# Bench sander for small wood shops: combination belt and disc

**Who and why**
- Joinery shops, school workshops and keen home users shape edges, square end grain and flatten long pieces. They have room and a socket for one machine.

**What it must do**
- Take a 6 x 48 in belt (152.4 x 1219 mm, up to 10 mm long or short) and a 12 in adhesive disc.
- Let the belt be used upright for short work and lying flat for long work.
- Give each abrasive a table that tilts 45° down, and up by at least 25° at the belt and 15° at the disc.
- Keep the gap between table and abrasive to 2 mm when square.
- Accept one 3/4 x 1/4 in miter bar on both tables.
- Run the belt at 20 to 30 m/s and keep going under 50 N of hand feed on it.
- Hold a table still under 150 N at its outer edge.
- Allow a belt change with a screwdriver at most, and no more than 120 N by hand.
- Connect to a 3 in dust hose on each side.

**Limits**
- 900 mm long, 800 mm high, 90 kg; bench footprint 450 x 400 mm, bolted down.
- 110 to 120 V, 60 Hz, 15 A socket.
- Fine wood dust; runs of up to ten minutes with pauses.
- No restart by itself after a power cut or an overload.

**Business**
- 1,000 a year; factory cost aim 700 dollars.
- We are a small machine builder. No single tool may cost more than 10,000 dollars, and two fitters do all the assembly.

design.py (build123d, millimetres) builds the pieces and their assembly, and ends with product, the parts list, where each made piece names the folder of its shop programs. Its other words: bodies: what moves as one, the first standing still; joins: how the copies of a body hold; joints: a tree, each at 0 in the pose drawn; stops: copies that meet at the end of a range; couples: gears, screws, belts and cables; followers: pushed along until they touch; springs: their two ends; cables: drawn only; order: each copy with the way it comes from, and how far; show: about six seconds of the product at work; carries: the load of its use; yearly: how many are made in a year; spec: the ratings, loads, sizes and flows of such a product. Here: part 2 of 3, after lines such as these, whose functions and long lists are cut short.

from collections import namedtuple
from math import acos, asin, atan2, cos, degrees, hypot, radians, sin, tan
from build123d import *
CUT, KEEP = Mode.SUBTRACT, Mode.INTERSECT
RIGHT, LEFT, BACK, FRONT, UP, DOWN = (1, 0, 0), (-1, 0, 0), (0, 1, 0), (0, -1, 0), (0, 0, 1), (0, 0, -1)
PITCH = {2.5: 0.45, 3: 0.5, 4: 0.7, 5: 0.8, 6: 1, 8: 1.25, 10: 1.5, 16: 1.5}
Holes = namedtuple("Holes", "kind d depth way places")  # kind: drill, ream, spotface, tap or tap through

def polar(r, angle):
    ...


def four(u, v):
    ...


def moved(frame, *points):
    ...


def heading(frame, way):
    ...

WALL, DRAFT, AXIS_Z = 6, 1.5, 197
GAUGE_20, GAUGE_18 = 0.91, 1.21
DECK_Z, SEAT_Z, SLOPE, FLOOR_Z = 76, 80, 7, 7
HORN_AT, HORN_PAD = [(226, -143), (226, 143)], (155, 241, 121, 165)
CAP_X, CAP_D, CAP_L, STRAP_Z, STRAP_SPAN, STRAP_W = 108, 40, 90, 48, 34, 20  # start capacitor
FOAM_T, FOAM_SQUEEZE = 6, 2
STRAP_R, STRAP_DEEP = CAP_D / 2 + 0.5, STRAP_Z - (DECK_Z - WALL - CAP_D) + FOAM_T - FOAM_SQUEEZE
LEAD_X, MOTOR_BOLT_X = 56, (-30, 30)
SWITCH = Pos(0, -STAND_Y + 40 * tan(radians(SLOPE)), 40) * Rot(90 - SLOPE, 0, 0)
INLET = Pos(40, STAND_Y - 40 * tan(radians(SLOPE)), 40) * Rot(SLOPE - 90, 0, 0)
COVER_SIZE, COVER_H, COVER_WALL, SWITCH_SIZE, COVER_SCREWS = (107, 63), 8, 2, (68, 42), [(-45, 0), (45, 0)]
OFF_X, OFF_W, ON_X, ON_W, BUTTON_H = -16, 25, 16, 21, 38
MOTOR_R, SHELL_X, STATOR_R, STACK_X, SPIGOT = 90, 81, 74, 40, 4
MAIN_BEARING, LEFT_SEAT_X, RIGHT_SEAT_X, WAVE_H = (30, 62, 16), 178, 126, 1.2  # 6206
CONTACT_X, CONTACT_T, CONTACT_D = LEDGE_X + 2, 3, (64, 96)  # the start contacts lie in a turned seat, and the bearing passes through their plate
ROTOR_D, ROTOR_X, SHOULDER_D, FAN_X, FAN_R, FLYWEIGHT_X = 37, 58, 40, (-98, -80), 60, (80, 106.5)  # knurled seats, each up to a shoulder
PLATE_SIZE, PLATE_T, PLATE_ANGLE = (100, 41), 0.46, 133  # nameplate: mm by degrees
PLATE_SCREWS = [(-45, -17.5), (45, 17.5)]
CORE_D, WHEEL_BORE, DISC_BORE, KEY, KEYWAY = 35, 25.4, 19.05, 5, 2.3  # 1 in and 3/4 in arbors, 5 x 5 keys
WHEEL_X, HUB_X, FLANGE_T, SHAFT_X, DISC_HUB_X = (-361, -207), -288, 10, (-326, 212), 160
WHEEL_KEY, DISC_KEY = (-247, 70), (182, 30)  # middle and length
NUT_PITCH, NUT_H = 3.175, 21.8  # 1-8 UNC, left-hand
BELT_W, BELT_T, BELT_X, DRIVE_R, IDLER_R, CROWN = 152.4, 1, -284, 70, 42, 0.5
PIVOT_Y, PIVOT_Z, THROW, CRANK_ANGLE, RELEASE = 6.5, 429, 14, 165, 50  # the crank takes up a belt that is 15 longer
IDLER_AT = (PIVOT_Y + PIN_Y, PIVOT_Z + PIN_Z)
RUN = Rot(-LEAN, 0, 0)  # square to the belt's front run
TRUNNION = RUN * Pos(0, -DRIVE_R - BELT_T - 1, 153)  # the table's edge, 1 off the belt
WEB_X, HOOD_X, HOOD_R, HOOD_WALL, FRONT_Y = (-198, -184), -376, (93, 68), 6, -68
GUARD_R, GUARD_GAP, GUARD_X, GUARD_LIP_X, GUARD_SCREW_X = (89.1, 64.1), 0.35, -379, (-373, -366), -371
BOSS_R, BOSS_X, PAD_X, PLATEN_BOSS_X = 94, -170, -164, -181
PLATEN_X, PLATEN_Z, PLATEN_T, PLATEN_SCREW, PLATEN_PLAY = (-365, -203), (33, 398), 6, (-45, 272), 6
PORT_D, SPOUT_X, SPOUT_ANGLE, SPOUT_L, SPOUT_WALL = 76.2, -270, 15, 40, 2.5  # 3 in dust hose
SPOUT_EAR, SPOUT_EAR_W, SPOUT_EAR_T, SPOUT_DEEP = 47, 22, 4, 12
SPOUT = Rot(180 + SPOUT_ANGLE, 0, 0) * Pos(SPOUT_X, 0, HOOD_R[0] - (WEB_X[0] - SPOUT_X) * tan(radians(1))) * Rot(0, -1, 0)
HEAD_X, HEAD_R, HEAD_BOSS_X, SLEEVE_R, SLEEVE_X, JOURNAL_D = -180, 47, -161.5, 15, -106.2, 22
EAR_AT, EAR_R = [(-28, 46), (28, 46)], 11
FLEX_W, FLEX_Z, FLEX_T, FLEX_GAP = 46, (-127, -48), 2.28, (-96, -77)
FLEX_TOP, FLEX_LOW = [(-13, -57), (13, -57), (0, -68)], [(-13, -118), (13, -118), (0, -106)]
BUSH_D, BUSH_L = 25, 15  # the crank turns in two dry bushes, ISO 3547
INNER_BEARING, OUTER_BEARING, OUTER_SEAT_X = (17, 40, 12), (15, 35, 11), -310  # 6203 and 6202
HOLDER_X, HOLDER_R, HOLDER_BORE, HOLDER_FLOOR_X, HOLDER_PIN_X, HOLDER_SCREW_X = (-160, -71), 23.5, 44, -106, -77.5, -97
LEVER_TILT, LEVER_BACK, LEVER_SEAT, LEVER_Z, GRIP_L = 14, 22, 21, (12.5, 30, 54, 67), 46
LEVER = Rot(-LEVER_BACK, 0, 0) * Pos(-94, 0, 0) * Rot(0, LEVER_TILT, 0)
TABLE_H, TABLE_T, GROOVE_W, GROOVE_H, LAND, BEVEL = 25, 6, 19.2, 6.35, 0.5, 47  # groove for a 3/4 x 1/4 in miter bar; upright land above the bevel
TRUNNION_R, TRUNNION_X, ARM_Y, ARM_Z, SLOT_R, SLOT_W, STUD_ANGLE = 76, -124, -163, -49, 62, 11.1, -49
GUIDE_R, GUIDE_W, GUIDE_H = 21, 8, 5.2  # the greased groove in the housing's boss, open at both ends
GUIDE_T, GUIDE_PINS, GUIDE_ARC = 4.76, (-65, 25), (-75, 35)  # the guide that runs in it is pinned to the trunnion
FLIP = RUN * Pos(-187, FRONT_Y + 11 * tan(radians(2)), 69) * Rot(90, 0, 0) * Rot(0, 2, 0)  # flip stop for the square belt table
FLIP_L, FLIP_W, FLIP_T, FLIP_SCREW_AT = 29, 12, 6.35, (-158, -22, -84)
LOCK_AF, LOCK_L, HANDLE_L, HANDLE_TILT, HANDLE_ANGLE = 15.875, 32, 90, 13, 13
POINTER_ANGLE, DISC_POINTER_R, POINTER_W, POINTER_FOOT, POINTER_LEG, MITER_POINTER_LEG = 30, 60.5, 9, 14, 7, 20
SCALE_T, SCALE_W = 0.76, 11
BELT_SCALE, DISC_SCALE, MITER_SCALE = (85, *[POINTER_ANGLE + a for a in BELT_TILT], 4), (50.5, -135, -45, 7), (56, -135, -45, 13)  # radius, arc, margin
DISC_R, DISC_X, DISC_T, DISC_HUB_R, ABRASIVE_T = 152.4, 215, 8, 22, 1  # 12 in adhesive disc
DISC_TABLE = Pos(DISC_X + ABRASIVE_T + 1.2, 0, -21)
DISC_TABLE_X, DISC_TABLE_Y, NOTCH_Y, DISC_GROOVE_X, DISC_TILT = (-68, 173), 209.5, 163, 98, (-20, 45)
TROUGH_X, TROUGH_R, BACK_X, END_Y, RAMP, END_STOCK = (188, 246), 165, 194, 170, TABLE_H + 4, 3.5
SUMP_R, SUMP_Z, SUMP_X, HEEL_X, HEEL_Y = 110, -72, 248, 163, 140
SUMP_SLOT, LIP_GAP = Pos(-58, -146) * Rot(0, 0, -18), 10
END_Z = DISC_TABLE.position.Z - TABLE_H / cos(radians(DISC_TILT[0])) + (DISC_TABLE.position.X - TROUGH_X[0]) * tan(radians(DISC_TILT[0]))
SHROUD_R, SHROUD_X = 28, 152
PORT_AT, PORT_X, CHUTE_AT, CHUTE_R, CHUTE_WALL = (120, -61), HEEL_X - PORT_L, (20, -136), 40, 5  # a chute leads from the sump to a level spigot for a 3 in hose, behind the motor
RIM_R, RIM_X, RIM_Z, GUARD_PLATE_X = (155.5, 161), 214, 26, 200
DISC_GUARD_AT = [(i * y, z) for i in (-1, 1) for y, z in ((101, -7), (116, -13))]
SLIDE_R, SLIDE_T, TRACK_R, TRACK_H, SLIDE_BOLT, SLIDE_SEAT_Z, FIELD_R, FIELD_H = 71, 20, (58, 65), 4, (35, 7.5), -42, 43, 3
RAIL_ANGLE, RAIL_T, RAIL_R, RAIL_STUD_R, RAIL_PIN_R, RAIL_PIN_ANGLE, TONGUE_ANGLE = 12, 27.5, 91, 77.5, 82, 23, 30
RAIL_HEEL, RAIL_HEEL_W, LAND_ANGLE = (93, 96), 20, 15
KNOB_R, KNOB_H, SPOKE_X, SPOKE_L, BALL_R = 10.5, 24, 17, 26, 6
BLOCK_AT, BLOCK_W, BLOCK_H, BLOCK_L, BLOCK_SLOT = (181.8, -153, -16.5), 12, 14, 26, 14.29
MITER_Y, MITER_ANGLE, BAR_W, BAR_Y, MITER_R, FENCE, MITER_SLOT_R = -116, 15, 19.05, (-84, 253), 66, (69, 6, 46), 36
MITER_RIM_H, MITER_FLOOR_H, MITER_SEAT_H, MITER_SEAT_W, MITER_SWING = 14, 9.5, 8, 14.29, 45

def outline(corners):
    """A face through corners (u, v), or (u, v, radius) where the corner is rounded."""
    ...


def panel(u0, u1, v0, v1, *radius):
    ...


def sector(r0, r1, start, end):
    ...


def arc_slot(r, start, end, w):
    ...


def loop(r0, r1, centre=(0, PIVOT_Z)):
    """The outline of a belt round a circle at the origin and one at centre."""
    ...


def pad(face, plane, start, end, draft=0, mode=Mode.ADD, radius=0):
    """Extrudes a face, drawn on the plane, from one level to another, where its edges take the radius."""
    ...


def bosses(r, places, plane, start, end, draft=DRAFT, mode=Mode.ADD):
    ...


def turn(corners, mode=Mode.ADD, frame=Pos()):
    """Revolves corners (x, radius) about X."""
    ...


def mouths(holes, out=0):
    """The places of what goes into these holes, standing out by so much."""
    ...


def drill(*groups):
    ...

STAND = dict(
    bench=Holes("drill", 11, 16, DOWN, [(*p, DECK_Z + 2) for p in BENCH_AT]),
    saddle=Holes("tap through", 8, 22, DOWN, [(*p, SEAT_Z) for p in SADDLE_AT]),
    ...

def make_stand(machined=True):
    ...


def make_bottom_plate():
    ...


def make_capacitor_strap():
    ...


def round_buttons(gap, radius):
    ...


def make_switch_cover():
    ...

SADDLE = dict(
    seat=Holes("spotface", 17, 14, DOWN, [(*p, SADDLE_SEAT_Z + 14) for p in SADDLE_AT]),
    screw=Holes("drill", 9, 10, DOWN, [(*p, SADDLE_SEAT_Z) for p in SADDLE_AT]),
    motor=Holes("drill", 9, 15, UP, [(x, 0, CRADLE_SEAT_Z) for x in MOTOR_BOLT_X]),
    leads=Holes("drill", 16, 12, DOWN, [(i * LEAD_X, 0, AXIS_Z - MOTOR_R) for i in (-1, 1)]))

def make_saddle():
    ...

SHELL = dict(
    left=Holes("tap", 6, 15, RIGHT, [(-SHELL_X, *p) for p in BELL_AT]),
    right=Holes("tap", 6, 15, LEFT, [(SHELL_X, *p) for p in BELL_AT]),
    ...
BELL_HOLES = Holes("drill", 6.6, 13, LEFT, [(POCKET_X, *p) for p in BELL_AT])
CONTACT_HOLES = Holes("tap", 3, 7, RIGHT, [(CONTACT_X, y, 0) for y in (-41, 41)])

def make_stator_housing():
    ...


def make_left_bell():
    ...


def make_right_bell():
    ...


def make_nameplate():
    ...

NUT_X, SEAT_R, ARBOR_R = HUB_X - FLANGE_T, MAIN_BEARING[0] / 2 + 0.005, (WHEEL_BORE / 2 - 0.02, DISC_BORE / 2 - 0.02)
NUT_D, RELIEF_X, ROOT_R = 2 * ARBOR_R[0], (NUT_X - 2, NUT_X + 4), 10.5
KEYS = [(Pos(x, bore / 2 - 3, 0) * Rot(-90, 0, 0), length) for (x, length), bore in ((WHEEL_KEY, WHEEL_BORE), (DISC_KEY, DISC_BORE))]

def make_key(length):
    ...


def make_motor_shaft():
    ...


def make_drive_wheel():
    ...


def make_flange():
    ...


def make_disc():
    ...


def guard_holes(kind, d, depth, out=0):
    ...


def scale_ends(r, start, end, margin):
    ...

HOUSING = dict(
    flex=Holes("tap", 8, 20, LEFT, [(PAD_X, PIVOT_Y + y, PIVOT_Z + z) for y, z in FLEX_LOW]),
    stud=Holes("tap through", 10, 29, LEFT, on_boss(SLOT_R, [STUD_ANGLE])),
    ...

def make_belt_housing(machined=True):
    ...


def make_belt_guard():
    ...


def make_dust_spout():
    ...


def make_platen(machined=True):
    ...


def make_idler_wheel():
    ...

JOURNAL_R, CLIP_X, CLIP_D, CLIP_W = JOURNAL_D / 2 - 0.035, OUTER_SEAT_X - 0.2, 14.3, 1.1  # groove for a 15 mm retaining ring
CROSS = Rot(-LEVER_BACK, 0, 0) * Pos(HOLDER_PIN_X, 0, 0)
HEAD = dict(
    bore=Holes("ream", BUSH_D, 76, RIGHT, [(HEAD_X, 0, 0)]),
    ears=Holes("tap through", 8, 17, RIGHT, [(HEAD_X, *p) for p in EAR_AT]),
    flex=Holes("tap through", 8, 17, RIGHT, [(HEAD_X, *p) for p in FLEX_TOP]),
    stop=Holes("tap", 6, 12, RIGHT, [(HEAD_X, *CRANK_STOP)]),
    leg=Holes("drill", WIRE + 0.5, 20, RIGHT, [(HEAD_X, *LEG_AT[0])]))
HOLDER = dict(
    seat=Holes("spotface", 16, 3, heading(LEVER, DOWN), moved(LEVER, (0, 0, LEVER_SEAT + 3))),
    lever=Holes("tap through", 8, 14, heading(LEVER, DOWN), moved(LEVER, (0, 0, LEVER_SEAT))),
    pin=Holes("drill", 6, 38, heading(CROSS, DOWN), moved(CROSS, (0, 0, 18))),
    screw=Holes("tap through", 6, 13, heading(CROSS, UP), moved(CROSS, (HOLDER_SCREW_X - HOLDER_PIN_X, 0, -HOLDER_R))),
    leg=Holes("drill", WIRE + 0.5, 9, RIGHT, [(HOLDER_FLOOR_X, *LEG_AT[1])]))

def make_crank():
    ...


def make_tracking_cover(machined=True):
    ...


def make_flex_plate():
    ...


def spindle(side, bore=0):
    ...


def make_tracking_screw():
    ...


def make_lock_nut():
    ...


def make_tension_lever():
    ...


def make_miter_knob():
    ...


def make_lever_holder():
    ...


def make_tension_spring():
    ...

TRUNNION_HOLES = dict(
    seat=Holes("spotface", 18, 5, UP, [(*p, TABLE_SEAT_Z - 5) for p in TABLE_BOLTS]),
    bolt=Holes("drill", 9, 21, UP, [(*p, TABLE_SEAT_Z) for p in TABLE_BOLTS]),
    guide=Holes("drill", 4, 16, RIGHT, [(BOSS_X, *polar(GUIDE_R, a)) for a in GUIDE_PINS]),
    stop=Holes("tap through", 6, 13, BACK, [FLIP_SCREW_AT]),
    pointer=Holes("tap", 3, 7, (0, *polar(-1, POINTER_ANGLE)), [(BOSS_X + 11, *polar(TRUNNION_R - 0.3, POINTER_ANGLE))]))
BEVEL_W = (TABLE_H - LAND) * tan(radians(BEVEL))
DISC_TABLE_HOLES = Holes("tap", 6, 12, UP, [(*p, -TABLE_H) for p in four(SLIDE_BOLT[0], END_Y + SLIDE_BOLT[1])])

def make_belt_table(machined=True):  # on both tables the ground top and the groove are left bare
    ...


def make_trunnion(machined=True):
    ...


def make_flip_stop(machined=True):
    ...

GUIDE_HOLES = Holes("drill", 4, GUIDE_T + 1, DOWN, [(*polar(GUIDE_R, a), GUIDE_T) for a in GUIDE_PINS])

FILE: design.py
def make_trunnion_guide(machined=True):
    with BuildPart() as guide:
        with BuildSketch():
            add(arc_slot(GUIDE_R, *GUIDE_ARC, GUIDE_W - 0.3))
        extrude(amount=GUIDE_T)
        if machined:
            drill(GUIDE_HOLES)
    return guide.part


LOCK_HOLES = (Holes("tap", 10, 17, RIGHT, [(0, 0, 0)]), Holes("tap through", 6, 12, LEFT, [(LOCK_L, 0, 0)]))
HANDLE_HUB = [(0.4, 13), (12, 13), (24, 12.6), (LOCK_L - 0.4, 11)]

SOCKET_R = (LOCK_AF / 2 + 0.05) / cos(radians(30)), (LOCK_AF / 2 + 0.05) / cos(radians(15))
HANDLE_SOCKET = [polar(SOCKET_R[k % 2], 15 * k) for k in range(24)]  # twelve points: the handle is reset in steps of 30 degrees


def make_handle_nut():
    with BuildPart() as nut:
        with BuildSketch(Plane.YZ):
            RegularPolygon(LOCK_AF / 2, 6, major_radius=False)
        extrude(amount=LOCK_L)
        drill(*LOCK_HOLES)
    return nut.part


def make_lock_handle(machined=True):
    lever = Pos(20, 0, 0) * Rot(0, 0, 90 - HANDLE_TILT)
    with BuildPart() as handle:
        add(spindle(HANDLE_HUB))
        turn([(0, 0), (0, 7.5), (HANDLE_L, 4), (HANDLE_L, 0)], frame=lever)
        with Locations(lever * Pos(HANDLE_L, 0, 0)):
            Sphere(7.5)
        if machined:
            pad(outline(HANDLE_SOCKET), Plane.YZ, 0, LOCK_L, mode=CUT)
    return handle.part


def ticks(r, start, end, _):
    """Every 5 degrees, longer every 15: (angle, inner radius, outer radius)."""
    return [(a, r - 4, r + (4 if a % 15 == 0 else 1)) for a in range(start, end + 1, 5)]


def make_scale(size, screwed=True):
    r, ends = scale_ends(*size)
    with BuildPart() as strip:
        with BuildSketch():
            add(arc_slot(r, *ends, SCALE_W))
            if screwed:
                with Locations(*[polar(r, a) for a in ends]):
                    Circle(1.4, mode=CUT)
        extrude(amount=SCALE_T)
        pad([Rot(0, 0, a) * panel(r0, r1, -0.2, 0.2) for a, r0, r1 in ticks(*size)], Plane.XY, SCALE_T, SCALE_T - 0.3, mode=CUT)
    return strip.part


POINTER_HOLE = 9


def pointer_tip(leg):
    return [(4, POINTER_W / 2), (leg, 0.6)]


def make_pointer(leg=POINTER_LEG):
    t, w, tip = GAUGE_20, POINTER_W / 2, pointer_tip(leg)
    with BuildPart() as pointer:
        pad(outline([(POINTER_FOOT, 0), (0, 0, 1 + t), (0, leg), (t, leg), (t, t, 1), (POINTER_FOOT, t)]), Plane.XZ, -w, w)
        pad(outline([(-w, 0), (w, 0), *[(y, z) for z, y in tip], *[(-y, z) for z, y in tip[::-1]]]), Plane.YZ, 0, POINTER_FOOT, mode=KEEP)
        drill(Holes("drill", 3.4, t, DOWN, [(POINTER_HOLE, 0, t)]))
    return pointer.part


def make_disc_table(machined=True):
    (left, right), y, bay = DISC_TABLE_X, DISC_TABLE_Y, 78
    side = [(0, NOTCH_Y), (left, NOTCH_Y, 6), (left, y, 10), (right, y, 20)]
    bays = [panel(BEVEL_W + 4, right - 7, k * bay + 2, (k + 1) * bay - 2, 10) for k in range(-2, 2)] + [panel(a, b, i * (NOTCH_Y + 6), i * (y - 7), 14) for a, b in ((-24, 24), (46, right - 7)) for i in (-1, 1)]
    with BuildPart() as table:
        pad(outline(side + [(u, -v, *r) for u, v, *r in side[::-1]]), Plane.XY, 0, -TABLE_H, DRAFT)
        pad(outline([(0, -LAND), (BEVEL_W, -TABLE_H), (0, -TABLE_H)]), Plane.XZ, -NOTCH_Y, NOTCH_Y, mode=CUT)
        pad(bays, Plane.XY, -TABLE_H, -TABLE_T, 3, CUT, 3)
        pad(panel(DISC_GROOVE_X - 17, DISC_GROOVE_X + 17, 2 - y, y - 2), Plane.XY, -TABLE_T, -TABLE_T - GROOVE_H, 20)
        if machined:
            pad(panel(DISC_GROOVE_X - GROOVE_W / 2, DISC_GROOVE_X + GROOVE_W / 2, -y, y), Plane.XY, 0, -GROOVE_H, mode=CUT)
            drill(DISC_TABLE_HOLES)
    return table.part


# ---- Disc housing, guard and table mounts
SLIDES = [Pos(0, -END_Y, 0), Rot(0, 0, 180) * Pos(0, -END_Y, 0)]
RAILS = [DISC_TABLE * Rot(0, RAIL_ANGLE, 0) * end for end in SLIDES]
RAIL_STUD, RAIL_PINS = (0, -RAIL_STUD_R), [polar(RAIL_PIN_R, i * RAIL_PIN_ANGLE - 90) for i in (-1, 1)]
RAMP_AT = DISC_TABLE * Rot(0, DISC_TILT[1], 0) * Pos(0, 0, -RAMP)
FOOT_Z = SEAT_Z - AXIS_Z
TROUGH = dict(
    foot=Holes("tap", 10, 18, UP, [(*p, FOOT_Z) for p in HORN_AT]),
    guard=Holes("drill", 5.5, 7, RIGHT, [(TROUGH_X[0], *p) for p in DISC_GUARD_AT]),
    hinge=Holes("drill", 6, 34, DOWN, [(*BLOCK_AT[:2], 6)]),
    stop=Holes("tap", 6, 14, heading(RAMP_AT, DOWN), moved(RAMP_AT, (48, -160, 0))),
    **{f"stud {k}": Holes("tap", 10, 17, heading(f, BACK), moved(f, (RAIL_STUD[0], 0, RAIL_STUD[1]))) for k, f in enumerate(RAILS)},
    **{f"pins {k}": Holes("ream", 5.97, 11, heading(f, BACK), moved(f, *[(x, 0, z) for x, z in RAIL_PINS])) for k, f in enumerate(RAILS)})
GUARD_HOLES = Holes("tap through", 5, 7, RIGHT, [(BACK_X, *p) for p in DISC_GUARD_AT])
SLIDE = dict(
    seat=Holes("spotface", 11, 24, UP, [(i * SLIDE_BOLT[0], -SLIDE_BOLT[1], SLIDE_SEAT_Z - 24) for i in (-1, 1)]),
    bolt=Holes("drill", 6.6, 17, UP, [(i * SLIDE_BOLT[0], -SLIDE_BOLT[1], SLIDE_SEAT_Z) for i in (-1, 1)]),
    scale=Holes("tap", 2.5, 5.5, BACK, [(x, -SLIDE_T, z) for x, z in (polar(DISC_SCALE[0], a) for a in scale_ends(*DISC_SCALE)[1])]))
RAIL = dict(
    stud=Holes("drill", 10.5, RAIL_T, BACK, [(RAIL_STUD[0], -RAIL_T, RAIL_STUD[1])]),
    pins=Holes("ream", 6.1, RAIL_T + 1, BACK, [(x, -RAIL_T, z) for x, z in RAIL_PINS]),
    pointer=Holes("tap", 3, 5, BACK, moved(Rot(0, -RAIL_ANGLE, 0), (0, -RAIL_T, -DISC_POINTER_R))))


def chute(r):
    return Pos(CHUTE_AT) * loop(r, r, (PORT_AT[0] - CHUTE_AT[0], PORT_AT[1] - CHUTE_AT[1]))


def trough_room(mouth=PORT_X):
    inside, lip = CHUTE_R - CHUTE_WALL, DISC_X + ABRASIVE_T + LIP_GAP
    under = (RAMP_AT * Pos(0, 0, -WALL)).position
    under_lip = [(x, under.Z - (x - under.X) * tan(radians(DISC_TILT[1]))) for x in (lip, SUMP_X)]
    with BuildPart() as room:
        bosses(SUMP_R - WALL, [(0, SUMP_Z)], Plane.YZ, BACK_X, SUMP_X - WALL)
        bosses(TROUGH_R - WALL, [(0, 0)], Plane.YZ, BACK_X, TROUGH_X[1] - WALL)
        split(bisect_by=Plane((BACK_X, 0, -45), z_dir=(0.03, 0, 1)), keep=Keep.BOTTOM)
        pad(outline(under_lip + [(SUMP_X, 0), (lip, 0)]), Plane.XZ, -END_Y, END_Y, mode=CUT)  # a lip keeps fingers out of the trough
        pad(chute(inside), Plane.YZ, TROUGH_X[0], HEEL_X + CHUTE_WALL, DRAFT)
        pad((chute(inside) & panel(-200, 200, -200, END_Z - 6)).face(), Plane.YZ, TROUGH_X[0], BACK_X)
        bosses(inside - 1, [PORT_AT], Plane.YZ, HEEL_X + CHUTE_WALL, mouth, 1)
    return room.part

def make_disc_housing(machined=True):
    x, y, z = BLOCK_AT
    half = [(RIM_R[1], END_Z - 5), (RIM_R[1], 6, 3), (138, 6, 3), (130, 0)]
    with BuildPart() as trough:
        for r, centre, front in ((TROUGH_R, 0, TROUGH_X[1]), (SUMP_R, SUMP_Z, SUMP_X)):
            turn([(TROUGH_X[0], 0), (TROUGH_X[0], r), (front, r - 1.5, 6), (front, 0)], frame=Pos(0, 0, centre))
        split(bisect_by=Plane.XY.offset(END_Z - 3), keep=Keep.BOTTOM)
        pad(panel(-END_Y - END_STOCK, END_Y + END_STOCK, FOOT_Z - END_STOCK, END_Z), Plane.YZ, *TROUGH_X, DRAFT)
        pad([panel(i * HEEL_Y, i * (END_Y + END_STOCK), FOOT_Z - END_STOCK, -78, 2) for i in (-1, 1)], Plane.YZ, TROUGH_X[0], HEEL_X, DRAFT)
        pad(panel(0, 120, -200, 200), Plane(RAMP_AT), 0, 60, mode=CUT)
        pad(outline(half + [(-u, *c) for u, *c in half[::-1]]), Plane.YZ, TROUGH_X[0], BACK_X, DRAFT)
        pad(sector(SHROUD_R, SHROUD_R + 8, 180, 360), Plane.YZ, TROUGH_X[0], SHROUD_X, DRAFT)
        bosses(SHROUD_R, [(0, 0)], Plane.YZ, TROUGH_X[0], BACK_X, -DRAFT, CUT)
        pad(panel(y - 8, y + 8, z - 10, 6, 2), Plane.YZ, TROUGH_X[0], x - 8, DRAFT)
        pad(chute(CHUTE_R), Plane.YZ, TROUGH_X[0], HEEL_X, DRAFT)
        bosses(PORT_D / 2, [PORT_AT], Plane.YZ, HEEL_X, PORT_X, 1)
        pad(SUMP_SLOT * panel(-14, 14, -3, 3, 2.9), Plane.YZ, SUMP_X, SUMP_X - 1.5, 20, CUT)
        if machined:
            add(trough_room(), mode=CUT)
            pad(panel(y - 10, y + 10, z + (BLOCK_H - BLOCK_SLOT) / 2, z + (BLOCK_H + BLOCK_SLOT) / 2), Plane.YZ, TROUGH_X[0], x - 8, mode=CUT)
            for i in (-1, 1):
                pad(outline([(i * u, v) for u, v in ((115, FOOT_Z), (END_Y, FOOT_Z), (END_Y, 0), (200, 0), (200, -140), (115, -140))]), Plane.YZ, HEEL_X, TROUGH_X[1], mode=CUT)
            drill(*TROUGH.values())
    return trough.part


def make_disc_guard(machined=True):
    start = degrees(asin(RIM_Z / RIM_R[1]))
    with BuildPart() as guard:
        with BuildSketch(Plane.YZ.offset(GUARD_PLATE_X)):
            Circle(RIM_R[1])
            add(panel(-200, 200, -24, 200), mode=KEEP)
            with Locations((0, -30)):
                SlotCenterToCenter(60, 2 * SHROUD_R, rotation=90, mode=CUT)
        extrude(amount=BACK_X - GUARD_PLATE_X, taper=DRAFT)
        fillet(guard.faces().sort_by(Axis.X)[0].edges().sort_by(SortBy.LENGTH)[-1], 4)
        pad(sector(*RIM_R, start, 180 - start), Plane.YZ, GUARD_PLATE_X, RIM_X, DRAFT)
        pad(sector(SHROUD_R + 0.5, SHROUD_R + 8, 2, 178), Plane.YZ, BACK_X, SHROUD_X, DRAFT)
        if machined:
            drill(GUARD_HOLES)
    return guard.part


def make_table_slide(machined=True):
    with BuildPart() as slide:
        turn([(0, 0), (0, SLIDE_R), (SLIDE_T, SLIDE_R - 0.5), (SLIDE_T, 0)], frame=Rot(0, 0, -90))
        split(bisect_by=Plane.XY.offset(-TABLE_H), keep=Keep.BOTTOM)
        if machined:
            pad(sector(*TRACK_R, 180, 360), Plane.XZ, SLIDE_T - TRACK_H, SLIDE_T, mode=CUT)
            bosses(FIELD_R, [(0, 0)], Plane.XZ, SLIDE_T - FIELD_H, SLIDE_T, 0, CUT)
            drill(*SLIDE.values())
    return slide.part


TONGUE_R, TONGUE_Y, RELIEF_R, RELIEF = (TRACK_R[0] + 0.05, TRACK_R[1] - 0.05), SLIDE_T - TRACK_H + 0.5, 74, 1.5
EASED_W, EASED_ARCS = 7.94, [(-90 + i * (TONGUE_ANGLE + 8), -90 + i * LAND_ANGLE)[::-i] for i in (-1, 1)]


def make_rail(stock=0):
    """The tongue guides the slide; the star knob rocks the rail on its heel, and a short land beside the stud squeezes the slide's rim."""
    inner, outer = TONGUE_R
    with BuildPart() as rail:
        pad(arc_slot(RAIL_PIN_R, -90 - RAIL_PIN_ANGLE, RAIL_PIN_ANGLE - 90, 2 * (RAIL_R - RAIL_PIN_R)), Plane.XZ, RAIL_T, -stock, DRAFT)
        pad(panel(-RAIL_HEEL_W / 2, RAIL_HEEL_W / 2, -RAIL_HEEL[1], -RAIL_STUD_R, 3), Plane.XZ, RAIL_T, -stock, DRAFT)
        pad(sector(TRACK_R[0] - 2, RELIEF_R + 4, -90 - TONGUE_ANGLE, TONGUE_ANGLE - 90), Plane.XZ, RAIL_T, TONGUE_Y - 2, DRAFT)
        if not stock:
            for face, y in ((sector(50, inner, 180, 360), SLIDE_T + RELIEF), (sector(inner, outer, 180, 360), TONGUE_Y),
                            (sector(outer, RELIEF_R, 180, 360), SLIDE_T), (panel(-50, 50, -RAIL_HEEL[0], 0), RELIEF)):
                pad(face, Plane.XZ, y, 0, mode=CUT)
            pad([arc_slot(outer + EASED_W / 2, *ends, EASED_W) for ends in EASED_ARCS], Plane.XZ, SLIDE_T + 0.5, SLIDE_T, mode=CUT)
            drill(*RAIL.values())
    return rail.part


KNOB_HOLE = Holes("tap through", 10, KNOB_H + 1, RIGHT, [(0, 0, 0)])


def make_star_knob(machined=True):
    with BuildPart() as knob:
        add(spindle([(0, KNOB_R - 0.6), (SPOKE_X, KNOB_R), (KNOB_H, KNOB_R - 0.5)]))
        fillet(knob.edges().sort_by(Axis.X)[-1], 2)
        for a in range(0, 360, 90):
            spoke = Pos(SPOKE_X, 0, 0) * Rot(a, 0, 0) * Rot(0, 0, 90)
            turn([(0, 0), (0, 5), (SPOKE_L, 3), (SPOKE_L, 0)], frame=spoke)
            with Locations(spoke * Pos(SPOKE_L, 0, 0)):
                Sphere(BALL_R)
        if machined:
            drill(KNOB_HOLE)
    return knob.part


BLOCK = (Holes("drill", 6.1, BLOCK_H + 1, DOWN, [(0, 0, BLOCK_H)]), Holes("tap through", 6, BLOCK_H + 1, DOWN, [(0, -BLOCK_L, BLOCK_H)]))
BLOCK_PLAN = [(-BLOCK_W / 2, -BLOCK_L - 6, 2), (BLOCK_W / 2, -BLOCK_L - 6, 2), (BLOCK_W / 2, 6, 5.9), (-BLOCK_W / 2, 6, 5.9)]


def make_stop_block():
    with BuildPart() as block:
        pad(outline(BLOCK_PLAN), Plane.XY, 0, BLOCK_H)
        drill(*BLOCK)
    return block.part


# ---- Miter gauge, about its pivot
MITER_POINTER_Y = -MITER_R - 1
BAR = dict(
    pivot=Holes("ream", 6.1, GROOVE_H + 1, DOWN, [(0, 0, 0)]),
    knob=Holes("tap through", 6, GROOVE_H + 1, DOWN, [(0, -MITER_SLOT_R, 0)]),
    pointer=Holes("tap through", 3, GROOVE_H + 1, DOWN, [(0, MITER_POINTER_Y - POINTER_HOLE, 0)]))
MITER_PIVOT = Holes("ream", 5.97, 11, UP, [(0, 0, 0)])
MITER_SLOT, MITER_SLOT_W = (-90 - MITER_SWING, MITER_SWING - 90), 6.35


def make_miter_bar():
    with BuildPart() as bar:
        pad(panel(-BAR_W / 2, BAR_W / 2, *BAR_Y), Plane.XY, 0, -GROOVE_H)
        drill(*BAR.values())
    return bar.part


def fence_outline(below=0):
    x, _, z = FENCE
    return outline([(-x, -below), (x, -below), (x - 0.5, 22, 3), (38, z, 3), (1 - x, z, 3)])


def make_miter_head(machined=True):
    x, y, z = FENCE
    with BuildPart() as head:
        pad(fence_outline(), Plane.XZ, -y, y)
        pad(outline([(-y, 0), (-y, z), (3 - y, z)]), Plane.YZ, -x, x, mode=CUT)
        turn([(0, 0), (0, MITER_R), (MITER_RIM_H, MITER_R - 0.6, 1.5), (MITER_RIM_H, 49), (MITER_FLOOR_H, 47, 2), (MITER_FLOOR_H, 0)], frame=Rot(0, -90, 0))
        split(bisect_by=Plane.XZ.offset(-y), keep=Keep.TOP)
        if machined:
            for w, z in ((MITER_SLOT_W, 0), (MITER_SEAT_W, MITER_SEAT_H)):
                pad(arc_slot(MITER_SLOT_R, *MITER_SLOT, w), Plane.XY, z, MITER_FLOOR_H, mode=CUT)
            drill(MITER_PIVOT)
    return head.part


# ---- Bought parts
def ring(bore, d, h):
    with BuildPart() as part:
        with BuildSketch():
            Circle(d / 2)
            if bore:
                Circle(bore / 2, mode=CUT)
        extrude(amount=h)
    return part.part


def nut(d, flats, h):
    with BuildPart() as part:
        with BuildSketch():
            RegularPolygon(flats / 2, 6, major_radius=False)
            if d:
                Circle(d / 2, mode=CUT)
        extrude(amount=h)
    return part.part


def screw(d, length, head=None):
    with BuildPart() as part:
        turn([(0, 0), (0, d / 2), (length - 0.6, d / 2), (length, d / 2 - 0.6), (length, 0)], frame=Rot(0, 90, 0))
        if head:
            add(head)
    return part.part


def cap_screw(d, length):
    return screw(d, length, ring(0, {6: 10, 8: 13, 10: 16}[d], d) - Pos(0, 0, d / 2) * nut(0, 0.75 * d, d))


def pan_screw(d, length):
    r, h = {2.5: (2.5, 2.1), 3: (2.8, 2.4), 4: (4, 3.1), 5: (4.75, 3.7), 6: (6, 4.6)}[d]
    head = Solid.revolve(outline([(0, 0), (r, 0), (r, h, h / 2), (0, h)]), 360, Axis.Y).rotate(Axis.X, 90)
    return screw(d, length, head - [Pos(0, 0, h) * Box(a, b, h) for a, b in ((d, d / 5), (d / 5, d))])


def bearing_rings(bore, d, w):
    race = bore + 0.32 * (d - bore)
    balls, groove = (Pos(0, 0, w / 4 - play) * ring(bore, race + 4 + 10 * play, w / 2 + 2 * play) for play in (0, 0.02))
    return Rot(0, 90, 0) * (ring(bore, race, w) + balls), Rot(0, 90, 0) * (ring(race + 0.5, d, w) - groove)


def make_belt():
    with BuildPart() as belt:
        pad(loop(DRIVE_R + BELT_T, IDLER_R + BELT_T, IDLER_AT) - loop(DRIVE_R, IDLER_R, IDLER_AT), Plane.YZ, -BELT_W / 2, BELT_W / 2)
    return belt.part


def make_switch():
    (w, h), deep = SWITCH_SIZE, 40
    with BuildPart() as switch:
        pad(panel(-50, 50, -25, 25, 3), Plane.XY, 0, 1.5)
        pad(panel(-w / 2, w / 2, -h / 2, h / 2), Plane.XY, 0, -deep)
        bosses(4, four(18, 10), Plane.XY, -deep, -deep - 4, 0)  # terminals
        drill(Holes("drill", 4.5, 2, DOWN, [(*p, 1.5) for p in COVER_SCREWS]))
        pad(round_buttons(0.2, 2), Plane.XY, 1.5, -12, mode=CUT)
    return switch.part


def make_button(w, h):
    with BuildPart() as button:
        pad(panel(-w / 2, w / 2, -BUTTON_H / 2, BUTTON_H / 2, 2), Plane.XY, -8, h, radius=1.5)
    return button.part


def make_gland():
    return Pos(0, 0, -8) * ring(8, 16, 8) + nut(8, 19, 3.5) + Pos(0, 0, 3.5) * ring(8, 21.2, 21.5)


def make_plug():  # NEMA 5-15 blades
    with BuildPart() as plug:
        pad(panel(-20, 20, -13, 13, 6), Plane.XY, 0, 24, 3)
        pad([panel(-36, -18, y - 0.75, y + 0.75) for y in (-6.35, 6.35)], Plane.XY, 13, 19.35)
        bosses(2.4, [(0, 4.3)], Plane.YZ, -19, -39, 0)
    return plug.part


def make_fan():
    back, front = FAN_X
    with BuildPart() as fan:
        add(spindle([(back, FAN_R), (back + 2, FAN_R), (back + 2, 23), (front, 23)], CORE_D - 0.02))
        pad([Rot(0, 0, a) * panel(30, FAN_R - 1, -1, 1) for a in range(0, 360, 45)], Plane.YZ, back, front)
    return fan.part


def make_grip():
    with BuildPart() as grip:
        turn([(0, 4), (0, 7, 1), (GRIP_L, 13, 5), (GRIP_L, 0), (16, 0), (16, 4)])
    return grip.part


MOTOR = Pos(0, 0, AXIS_Z)
ALONG_X, ALONG_Z, HALF_TURN = Rot(0, 90, 0), Rot(0, -90, 0), Rot(0, 0, 180)
HEAD_AT = MOTOR * Pos(0, PIVOT_Y, PIVOT_Z)
IDLER = MOTOR * Pos(0, *IDLER_AT)
BELT_TABLE_AT, DISC_TABLE_AT = MOTOR * TRUNNION, MOTOR * DISC_TABLE
STUD = BELT_TABLE_AT * Pos(0, *polar(SLOT_R, STUD_ANGLE))
HANDLE = STUD * Pos(TRUNNION_X + 2, 0, 0) * Rot(HANDLE_ANGLE, 0, 0)
MITER = DISC_TABLE_AT * Pos(DISC_GROOVE_X, MITER_Y, 0)
MITER_HEAD = MITER * Rot(0, 0, MITER_ANGLE)
KNOBS = [MOTOR * f * Pos(RAIL_STUD[0], -RAIL_T, RAIL_STUD[1]) * Rot(90, 0, 0) for f in RAILS]
BLOCK_PLACE = MOTOR * Pos(BLOCK_AT)
PLUG_AT = (-40, 270, 0)

if __name__ == "__main__":
    main_rings, inner_rings, outer_rings = (bearing_rings(*b) for b in (MAIN_BEARING, INNER_BEARING, OUTER_BEARING))
    main_at = [MOTOR * Pos(x, 0, 0) for x in (-LEFT_SEAT_X - MAIN_BEARING[2], RIGHT_SEAT_X)]
    washer6, washer8, washer10 = ring(6.4, 12, 1.6), ring(8.4, 16, 1.6), ring(10.5, 20, 2)
    plate_screw = pan_screw(2.5, 5)
    slide, rail, star, pointer, pan3, pan5 = make_table_slide(), make_rail(), make_star_knob(), make_pointer(), pan_screw(3, 5), pan_screw(5, 8)
    tracking_screw, lock_nut = make_tracking_screw(), make_lock_nut()
    pointers = [BELT_TABLE_AT * Rot(POINTER_ANGLE - 90, 0, 0) * Pos(BOSS_X + 11 - POINTER_HOLE, 0, TRUNNION_R - 0.1),
                MOTOR * RAILS[0] * Rot(0, -RAIL_ANGLE, 0) * Plane((0, -RAIL_T - GAUGE_20, POINTER_HOLE - DISC_POINTER_R), DOWN, BACK).location]
    earths = mouths(STAND["earth"]) + [MOTOR * m for m in mouths(SHELL["earth"])]
    miter_pointer = MITER * Pos(0, MITER_POINTER_Y, 0) * Rot(0, 0, -90)
    platen_screw = MOTOR * RUN * Pos(PLATEN_BOSS_X, *PLATEN_SCREW) * ALONG_X
    assembly = Compound(children=[
        make_stand(),  # Stand-1
        Pos(0, 0, FLOOR_Z - GAUGE_20) * make_bottom_plate(),  # Bottom plate-1
        *[m * pan_screw(6, 12) for m in mouths(STAND["floor"], GAUGE_20)],  # Bottom screw
        Pos(CAP_X, -CAP_L / 2, DECK_Z - WALL - CAP_D / 2) * Rot(-90, 0, 0) * ring(0, CAP_D, CAP_L),  # Capacitor-1
        Pos(CAP_X, 0, STRAP_Z) * make_capacitor_strap(),  # Capacitor strap-1
        Pos(CAP_X, 0, STRAP_Z - STRAP_DEEP + FOAM_T / 2) * Box(30, STRAP_W, FOAM_T),  # Capacitor pad-1
        *[m * pan_screw(5, 10) for m in mouths(STAND["strap"], GAUGE_20)],  # Strap screw
        *[m * ring(5.3, 10, 0.6) for m in earths],  # Earth lock washer
        *[m * Pos(0, 0, 0.6) * ring(5.3, 10, 1) for m in earths],  # Earth terminal
        *[m * Pos(0, 0, 1.6) * pan_screw(5, 10) for m in earths],  # Earth screw
        INLET * make_gland(),  # Cable gland-1
        Pos(PLUG_AT) * make_plug(),  # Plug-1
        SWITCH * make_switch(),  # Switch-1
        SWITCH * Pos(OFF_X, 0, 0) * make_button(OFF_W, 22),  # Off button-1
        SWITCH * Pos(ON_X, 0, 0) * make_button(ON_W, 19),  # On button-1
        SWITCH * make_switch_cover(),  # Switch cover-1
        *[m * pan_screw(4, 16) for m in mouths(STAND["switch"], COVER_H)],  # Switch screw
        make_saddle(),  # Saddle-1
        *[m * cap_screw(8, 25) for m in mouths(SADDLE["screw"])],  # Saddle screw
        *[m * cap_screw(8, 25) for m in mouths(SADDLE["motor"])],  # Motor screw
        MOTOR * make_stator_housing(),  # Stator housing-1
        MOTOR * Pos(LEAD_X, 0, -MOTOR_R) * ALONG_Z * spindle([(-2, 7), (0, 7), (0, 5.5), (16, 5.5), (16, 6.2), (18, 5.2)], 7),  # Grommet-1
        MOTOR * spindle([(-72, 46), (-72, 66), (-STACK_X, 66), (-STACK_X, STATOR_R + 0.045), (STACK_X, STATOR_R + 0.045), (STACK_X, 66), (72, 66), (72, 46)], 84),  # Stator-1
        MOTOR * spindle([(-ROTOR_X, 38), (-STACK_X, 38), (-STACK_X, 41.6), (STACK_X, 41.6), (STACK_X, 38), (ROTOR_X, 38)], ROTOR_D - 0.06),  # Rotor-1
        MOTOR * make_fan(),  # Fan-1
        MOTOR * spindle([(FLYWEIGHT_X[0], 30), (102, 30), (102, 35), (FLYWEIGHT_X[1], 35)], CORE_D - 0.02),  # Centrifugal switch-1
        MOTOR * Pos(CONTACT_X - CONTACT_T, 0, 0) * ALONG_X * (ring(*CONTACT_D, CONTACT_T) - [Pos(0, y, 0) * ring(0, 3.4, CONTACT_T) for _, y, _ in CONTACT_HOLES.places]),  # Contact plate-1
        *[MOTOR * m * pan_screw(3, 8) for m in mouths(CONTACT_HOLES, CONTACT_T)],  # Contact screw
        MOTOR * make_motor_shaft(),  # Motor shaft-1
        *[f * main_rings[0] for f in main_at],  # Motor bearing inner ring
        *[f * main_rings[1] for f in main_at],  # Motor bearing outer ring

        main_at[1] * Pos(MAIN_BEARING[2], 0, 0) * ALONG_X * ring(51, 61, WAVE_H),  # Preload washer-1
        MOTOR * HALF_TURN * make_left_bell(),  # Left end bell-1
        MOTOR * make_right_bell(),  # Right end bell-1
        *[MOTOR * f * m * pan_screw(6, 25) for f in (HALF_TURN, Pos()) for m in mouths(BELL_HOLES)],  # Bell screw
        MOTOR * Rot(PLATE_ANGLE, 0, 0) * make_nameplate(),  # Nameplate-1
        *[MOTOR * mouths(SHELL[f"plate {x}"], PLATE_T)[0] * plate_screw for x, _ in PLATE_SCREWS],  # Plate screw
        MOTOR * KEYS[0][0] * make_key(WHEEL_KEY[1]),  # Wheel key-1
        MOTOR * KEYS[1][0] * make_key(DISC_KEY[1]),  # Disc key-1
        MOTOR * make_drive_wheel(),  # Drive wheel-1
        MOTOR * Pos(NUT_X, 0, 0) * make_flange(),  # Flange-1
        MOTOR * Pos(NUT_X, 0, 0) * ALONG_Z * nut(NUT_D, 38.1, NUT_H),  # Wheel nut-1
        MOTOR * make_disc(),  # Disc-1
        MOTOR * KEYS[1][0] * Pos(0, 0, KEY + 10) * screw(6, 10),  # Disc set screw-1
        MOTOR * Pos(DISC_X, 0, 0) * ALONG_X * ring(0, 2 * DISC_R, ABRASIVE_T),  # Abrasive disc-1
        MOTOR * make_belt_housing(),  # Belt housing-1
        *[MOTOR * m * cap_screw(8, 25) for m in mouths(HOUSING["pinch"])],  # Pinch screw
        *[MOTOR * m * screw(6, 30) for m in mouths(HOUSING["stop"], 3.5)],  # Arm stop screw
        *[MOTOR * m * nut(6, 10, 3.2) for m in mouths(HOUSING["stop"])],  # Arm stop nut
        MOTOR * SPOUT * make_dust_spout(),  # Dust spout-1
        *[MOTOR * m * pan_screw(5, 10) for m in mouths(HOUSING["spout"], SPOUT_EAR_T)],  # Spout screw
        MOTOR * make_belt_guard(),  # Belt guard-1
        *[MOTOR * mouths(h, GAUGE_18 + GUARD_GAP)[0] * pan5 for h in guard_holes("drill", 5, 0)],  # Guard screw
        MOTOR * RUN * make_platen(),  # Platen-1
        platen_screw * ring(8.4, 24, 2),  # Platen washer-1
        platen_screw * Pos(0, 0, 2) * washer8,  # Small platen washer-1
        platen_screw * Pos(0, 0, 3.6) * cap_screw(8, 40),  # Platen screw-1
        MOTOR * Pos(BELT_X, 0, 0) * make_belt(),  # Belt-1
        HEAD_AT * make_tracking_cover(),  # Tracking cover-1
        *[HEAD_AT * Pos(x, 0, 0) * ALONG_X * ring(JOURNAL_D, BUSH_D + 0.04, BUSH_L) for x in (HEAD_X, SLEEVE_X - BUSH_L)],  # Crank bush
        HEAD_AT * Pos(PAD_X, 0, 0) * make_flex_plate(),  # Flex plate-1
        *[HEAD_AT * Pos(PAD_X + FLEX_T, *p) * ALONG_X * cap_screw(8, 16) for p in FLEX_TOP + FLEX_LOW],  # Flex screw
        *[HEAD_AT * Pos(WEB_X[1], *p) * tracking_screw for p in EAR_AT],  # Tracking screw
        *[HEAD_AT * Pos(PAD_X, *p) * lock_nut for p in EAR_AT],  # Lock nut
        *[HEAD_AT * m * cap_screw(6, 10) for m in mouths(HEAD["stop"])],  # Crank stop screw
        HEAD_AT * make_crank(),  # Crank-1
        HEAD_AT * make_tension_spring(),  # Tension spring-1
        HEAD_AT * make_lever_holder(),  # Lever holder-1
        HEAD_AT * CROSS * Pos(0, 0, -16) * ring(3.6, 6, 32),  # Holder pin-1
        *[HEAD_AT * m * screw(6, 16) for m in mouths(HOLDER["screw"], JOURNAL_R + 16 - HOLDER_R)],  # Holder set screw
        HEAD_AT * LEVER * ALONG_Z * make_tension_lever(),  # Tension lever-1
        HEAD_AT * LEVER * Pos(0, 0, LEVER_SEAT) * nut(8, 13, 4),  # Lever nut-1
        HEAD_AT * LEVER * Pos(0, 0, LEVER_Z[2]) * ALONG_Z * make_grip(),  # Lever grip-1
        IDLER * make_idler_wheel(),  # Idler wheel-1
        IDLER * Pos(WHEEL_X[1] - INNER_BEARING[2], 0, 0) * inner_rings[0],  # Inboard bearing inner ring-1
        IDLER * Pos(WHEEL_X[1] - INNER_BEARING[2], 0, 0) * inner_rings[1],  # Inboard bearing outer ring-1
        IDLER * Pos(OUTER_SEAT_X, 0, 0) * outer_rings[0],  # Outboard bearing inner ring-1
        IDLER * Pos(OUTER_SEAT_X, 0, 0) * outer_rings[1],  # Outboard bearing outer ring-1
        IDLER * Pos(CLIP_X, 0, 0) * ALONG_Z * (ring(CLIP_D, 19, 1) - Pos(8, 0, 0) * Box(8, 3, 4)),  # Retaining ring-1
        BELT_TABLE_AT * Plane.YZ.offset(BOSS_X - GUIDE_T).location * make_trunnion_guide(),  # Trunnion guide-1
        *[BELT_TABLE_AT * m * ring(2.4, 4, 14) for m in mouths(TRUNNION_HOLES["guide"], GUIDE_T - 14.2)],  # Guide pin
        BELT_TABLE_AT * Plane.YZ.offset(BOSS_X).location * make_scale(BELT_SCALE),  # Belt scale-1
        *[MOTOR * m * plate_screw for m in mouths(HOUSING["scale"], SCALE_T)],  # Plate screw
        *[MOTOR * m * ring(2.4, 4, 14) for m in mouths(HOUSING["rest"], -9)],  # Guide pin
        MOTOR * FLIP * make_flip_stop(),  # Flip stop-1
        MOTOR * FLIP * Pos(0, 0, FLIP_T) * ring(6.4, 12, 0.5),  # Wave washer-1
        MOTOR * FLIP * Pos(0, 0, FLIP_T + 0.6) * pan_screw(6, 20),  # Flip screw-1
        BELT_TABLE_AT * Pos(FLIP_SCREW_AT[0], -26.05, FLIP_SCREW_AT[2]) * Rot(90, 0, 0) * screw(6, 25),  # Square stop screw-2
        *[BELT_TABLE_AT * m * nut(6, 10, 3.2) for m in mouths(TRUNNION_HOLES["stop"])],  # Stop nut
        STUD * Pos(TRUNNION_X + 16, 0, 0) * ALONG_X * screw(10, 80),  # Trunnion stud-1
        BELT_TABLE_AT * make_trunnion(),  # Trunnion-1
        BELT_TABLE_AT * make_belt_table(),  # Belt table-1
        *[BELT_TABLE_AT * m * washer8 for m in mouths(TRUNNION_HOLES["bolt"])],  # Table washer
        *[BELT_TABLE_AT * m * screw(8, 35, nut(0, 13, 5.3)) for m in mouths(TRUNNION_HOLES["bolt"], 1.6)],  # Table bolt
        STUD * Pos(TRUNNION_X, 0, 0) * ALONG_X * washer10,  # Clamp washer-1
        HANDLE * make_handle_nut(),  # Handle nut-1
        HANDLE * make_lock_handle(),  # Lock handle-1
        HANDLE * Pos(LOCK_L, 0, 0) * ALONG_X * ring(6.4, 18, 1.6),  # Handle washer-1
        HANDLE * Pos(LOCK_L + 1.6, 0, 0) * ALONG_X * screw(6, 10, nut(0, 10, 4)),  # Handle bolt-1
        MOTOR * make_disc_housing(),  # Disc housing-1
        *[Pos(*p, DECK_Z - WALL) * Rot(180, 0, 0) * cap_screw(10, 25) for p in HORN_AT],  # Housing screw
        MOTOR * make_disc_guard(),  # Disc guard-1
        *[MOTOR * m * pan_screw(5, 12) for m in mouths(TROUGH["guard"])],  # Disc guard screw
        *[MOTOR * m * screw(6, 16) for m in mouths(TROUGH["stop"], RAMP - TABLE_H)],  # Tilt stop screw
        *[MOTOR * m * nut(6, 10, 3.2) for m in mouths(TROUGH["stop"])],  # Stop nut
        BLOCK_PLACE * make_stop_block(),  # Stop block-1
        BLOCK_PLACE * Pos(0, 0, -9.5) * ring(3.6, 6, 32),  # Block pin-1
        Pos(BLOCK_AT[0], BLOCK_AT[1] - BLOCK_L, DISC_TABLE_AT.position.Z + 25) * screw(6, 25),  # Square stop screw-1
        BLOCK_PLACE * Pos(0, -BLOCK_L, BLOCK_H) * nut(6, 10, 3.2),  # Stop nut
        DISC_TABLE_AT * make_disc_table(),  # Disc table-1
        *[DISC_TABLE_AT * f * slide for f in SLIDES],  # Table slide
        *[DISC_TABLE_AT * f * m * cap_screw(6, 25) for f in SLIDES for m in mouths(SLIDE["bolt"])],  # Slide screw
        DISC_TABLE_AT * SLIDES[0] * Plane.XZ.offset(SLIDE_T).location * make_scale(DISC_SCALE),  # Disc scale-1
        *[DISC_TABLE_AT * SLIDES[0] * m * plate_screw for m in mouths(SLIDE["scale"], SCALE_T)],  # Plate screw
        *[MOTOR * f * rail for f in RAILS],  # Rail
        *[MOTOR * m * ring(0, 6, 30) for k in (0, 1) for m in mouths(TROUGH[f"pins {k}"], -10)],  # Rail pin
        *[MOTOR * mouths(TROUGH[f"stud {k}"], 45)[0] * screw(10, 60) for k in (0, 1)],  # Rail stud
        *[f * washer10 for f in KNOBS],  # Clamp washer
        *[f * Pos(0, 0, 2) * Rot(0, 0, 18) * ALONG_Z * star for f in KNOBS],  # Star knob
        *[f * pointer for f in pointers],  # Pointer
        MITER * make_miter_bar(),  # Miter bar-1
        MITER_HEAD * make_miter_head(),  # Miter head-1
        MITER * Pos(0, 0, -6) * ring(0, 6, 16),  # Miter pivot-1
        MITER_HEAD * Pos(0, 0, MITER_RIM_H) * make_scale(MITER_SCALE, False),  # Miter scale-1
        MITER * Pos(0, -MITER_SLOT_R, MITER_SEAT_H) * washer6,  # Miter washer-1
        MITER * Pos(0, -MITER_SLOT_R, MITER_SEAT_H + 1.6) * ALONG_Z * make_miter_knob(),  # Miter knob-1
        miter_pointer * make_pointer(MITER_POINTER_LEG),  # Miter pointer-1
        *[f * Pos(POINTER_HOLE, 0, GAUGE_20) * pan3 for f in (pointers[0], pointers[1] * Pos(0, 0, GAUGE_20) * Rot(180, 0, 0), miter_pointer)],  # Pointer screw
    ])


def copies(name, *numbers):
    return [f"{name}-{n}" for n in numbers]


def ones(*names):
    return [f"{name}-1" for name in names]


def put(what, way, travel):
    return {"put": what if isinstance(what, list) else [what], "from": list(way), "travel": travel}


def fit(what, holes, travel=40, frame=Pos()):
    return put(what, heading(frame, tuple(-v for v in holes.way)), travel)


def joint(name, kind, on, place, axis, span=None, **more):
    return {"name": name, "type": kind, "on": on, "moves": name, "at": list(place.position), "axis": list(heading(place, axis)), **({"range": list(span)} if span else {}), **more}


def wire(d, colour, *stations):
    return {"d": d, "finish": f"{colour} rubber", "through": [["frame", list(p), list(way)] for p, way in stations]}


IRON, ALU, STEEL, SHEET, GREY, BLACK = "cast iron", "aluminium A356", "free-cutting steel 11SMnPb30", "steel DC01", "#8c8e8e paint", "blackened steel"
MADE = {
    "Stand": (ALU, GREY), "Saddle": (ALU, GREY), "Bottom plate": (SHEET, "zinc steel"), "Capacitor strap": (SHEET, "zinc steel"), "Switch cover": ("ABS V0", "black plastic"),
    "Stator housing": (IRON, GREY), "Left end bell": (IRON, GREY), "Right end bell": (IRON, GREY), "Motor shaft": ("steel C45", "steel"), "Nameplate": ("aluminium 5052-H32", "aluminium"),
    "Drive wheel": (ALU, "aluminium"), "Flange": ("aluminium 6061-T6", "aluminium"), "Disc": (ALU, "aluminium"), "Idler wheel": ("aluminium 6061-T6", "aluminium"),
    "Belt housing": (IRON, GREY), "Belt guard": (SHEET, GREY), "Dust spout": ("ABS", "black plastic"), "Platen": (IRON, "steel"),
    "Tracking cover": (ALU, "aluminium"), "Flex plate": ("spring steel", BLACK), "Tracking screw": (STEEL, BLACK), "Lock nut": (STEEL, BLACK),
    "Crank": ("steel C45", "steel"), "Tension spring": ("spring steel", BLACK), "Lever holder": (STEEL, "chrome"), "Tension lever": ("alloy steel 42CrMo4", BLACK),
    "Trunnion": (IRON, GREY), "Trunnion guide": ("mild steel S235", BLACK), "Flip stop": ("mild steel S235", "zinc steel"), "Belt table": (IRON, "#a2a4a4 paint"), "Handle nut": (STEEL, BLACK), "Lock handle": (ALU, "aluminium"),
    "Belt scale": ("aluminium 5052-H32", "aluminium"), "Disc scale": ("aluminium 5052-H32", "black paint"), "Miter scale": ("aluminium 5052-H32", "aluminium"),
    "Pointer": (SHEET, BLACK), "Miter pointer": (SHEET, BLACK),
    "Disc housing": (ALU, GREY), "Disc guard": (ALU, GREY), "Disc table": (IRON, "#a2a4a4 paint"), "Table slide": (ALU, "aluminium"), "Rail": (IRON, "#c4c6c6 paint"),
    "Star knob": (ALU, "aluminium"), "Stop block": (STEEL, "zinc steel"),
    "Miter bar": ("mild steel S235", "zinc steel"), "Miter head": (ALU, "#343434 paint"), "Miter knob": (STEEL, BLACK)}
STANDARD = {
    "Bottom screw": "ISO7045 M6x12", "Strap screw": "ISO7045 M5x10", "Earth screw": "ISO7045 M5x10", "Cable gland": "GLAND M16", "Switch screw": "ISO7045 M4x16",
    "Saddle screw": "ISO4762 M8x25", "Motor screw": "ISO4762 M8x25", "Contact screw": "ISO7045 M3x8", "Bell screw": "ISO7045 M6x25", "Disc set screw": "ISO4026 M6x10",
    "Pinch screw": "ISO4762 M8x25", "Arm stop screw": "ISO4026 M6x30", "Arm stop nut": "ISO4035 M6", "Spout screw": "ISO7045 M5x10", "Guard screw": "ISO7045 M5x8", "Platen screw": "ISO4762 M8x40",
    "Small platen washer": "ISO7089 M8",
    "Flex screw": "ISO4762 M8x16", "Crank stop screw": "ISO4762 M6x10", "Holder set screw": "ISO4026 M6x16", "Lever nut": "ISO4035 M8", "Trunnion stud": "ROD M10x80", "Table washer": "ISO7089 M8",
    "Table bolt": "ISO4017 M8x35", "Clamp washer": "ISO7089 M10", "Handle bolt": "ISO4017 M6x10", "Housing screw": "ISO4762 M10x25", "Disc guard screw": "ISO7045 M5x12",
    "Tilt stop screw": "ISO4026 M6x16", "Stop nut": "ISO4035 M6", "Square stop screw": "ISO4026 M6x25", "Slide screw": "ISO4762 M6x25", "Rail stud": "ROD M10x60",
    "Wave washer": "DIN137 M6", "Flip screw": "ISO7045 M6x20", "Miter pivot": "ISO2338 6x16", "Miter washer": "ISO7089 M6", "Pointer screw": "ISO7045 M3x5",
    "Plate screw": "ISO7045 M2.5x5", "Rail pin": "ISO2338 6x30"}
SWITCH_UNIT = "two-pole push-button switch with no-volt release and thermal overload trip 125 V 16 A"
CORE_STEEL = "electrical steel M400-50A"

OTHER = {  # what it is sold as, material, finish
    "Capacitor": ("motor start capacitor 300 uF 125 V", "PP", "black plastic"), "Plug": ("NEMA 5-15 plug 125 V 15 A on a three-core cord", "PVC", "black plastic"),
    "Capacitor pad": ("self-adhesive foam tape 20 x 6", "foam", "black rubber"), "Grommet": ("cable bush 7 mm for an 11 mm hole", "rubber", "black rubber"),
    "Fan": ("motor fan 120 x 18 for a 35 mm shaft", "PA6-GF30", "black plastic"), "Preload washer": ("wave washer for a 62 mm bearing seat, 3.5 high when free", "spring steel", BLACK),
    "Earth lock washer": ("toothed lock washer DIN 6798 A for M5", "spring steel", "zinc steel"),
    "Earth terminal": ("ring terminal M5", "brass C260", "brass"), "Switch": (SWITCH_UNIT, "bakelite", "black plastic"),
    "Off button": (SWITCH_UNIT, "bakelite", "#555555 plastic"), "On button": (SWITCH_UNIT, "bakelite", "#808080 plastic"),
    "Stator": ("wound stator of a two-pole induction motor 110 V 750 W, insulated 0.5 mm laminations, with self-holding thermal protector", CORE_STEEL, "steel"),
    "Rotor": ("squirrel-cage rotor 83 x 80, insulated 0.5 mm laminations", CORE_STEEL, "steel"),
    "Centrifugal switch": ("flyweight actuator with a steel hub for a 35 mm shaft", "bakelite", "black plastic"), "Contact plate": ("start-winding contact plate 125 V 15 A", "bakelite", "black plastic"),
    **{f"{side} bearing {part} ring": (f"sealed ball bearing {size} 2RS C3", "bearing steel 100Cr6", "steel")
       for side, size in (("Motor", 6206), ("Inboard", 6203), ("Outboard", 6202)) for part in ("inner", "outer")},
    "Wheel key": ("parallel key DIN 6885 A 5 x 5 x 70", "steel C45", "steel"), "Disc key": ("parallel key DIN 6885 A 5 x 5 x 30", "steel C45", "steel"),
    "Wheel nut": ("hexagon nut 1-8 UNC, left-hand", "steel C45", "zinc steel"),
    "Abrasive disc": ("self-adhesive sanding disc 12 in, 100 grit", "fabric", "#5c5c5c fabric"), "Belt": ("sanding belt 6 x 48 in, 100 grit", "fabric", "#747474 fabric"),
    "Platen washer": ("large washer ISO 7093 for M8", "mild steel S235", "zinc steel"), "Handle washer": ("serrated conical lock washer 6.4 x 18 x 1.6", "spring steel", "zinc steel"),
    "Crank bush": ("wrapped plain bush ISO 3547 22 x 25 x 15, PTFE-lined", "phosphor bronze", "brass"),
    "Holder pin": ("spring pin ISO 8752 6 x 32", "spring steel", BLACK), "Guide pin": ("spring pin ISO 8752 4 x 14", "spring steel", BLACK),
    "Block pin": ("spring pin ISO 8752 6 x 32", "spring steel", BLACK),
    "Lever grip": ("tapered knob 25 x 46 with M8 thread", "bakelite", "#767676 plastic"), "Retaining ring": ("retaining ring DIN 471 15 x 1", "spring steel", BLACK)}
PIECES = {name: {"folder": name.lower().replace(" ", "_"), "material": m, "finish": f} for name, (m, f) in MADE.items()}
PIECES |= {name: {"bought": size} for name, size in STANDARD.items()}
PIECES |= {name: {"bought": sold, "material": m, "finish": f} for name, (sold, m, f) in OTHER.items()}
for name in ("Flex screw", "Saddle screw", "Pinch screw", "Platen screw", "Cable gland"):
    PIECES[name]["finish"] = "black plastic" if name == "Cable gland" else BLACK
for name in ("Belt", "Retaining ring"):
    PIECES[name]["flexible"] = True
PIECES["Stator"]["grams"], PIECES["Rotor"]["grams"] = 6000, 2400


def thread(male, d, start, end, way=RIGHT):
    return {"male": male, "d": d, "pitch": PITCH.get(d, NUT_PITCH), "from": [start * v for v in way], "to": [end * v for v in way]}


def tapped(*groups):
    return [{"male": False, "d": h.d, "pitch": PITCH[h.d], "from": list(p), "to": list(Vector(p) + Vector(h.way) * h.depth)} for h in groups for p in h.places]
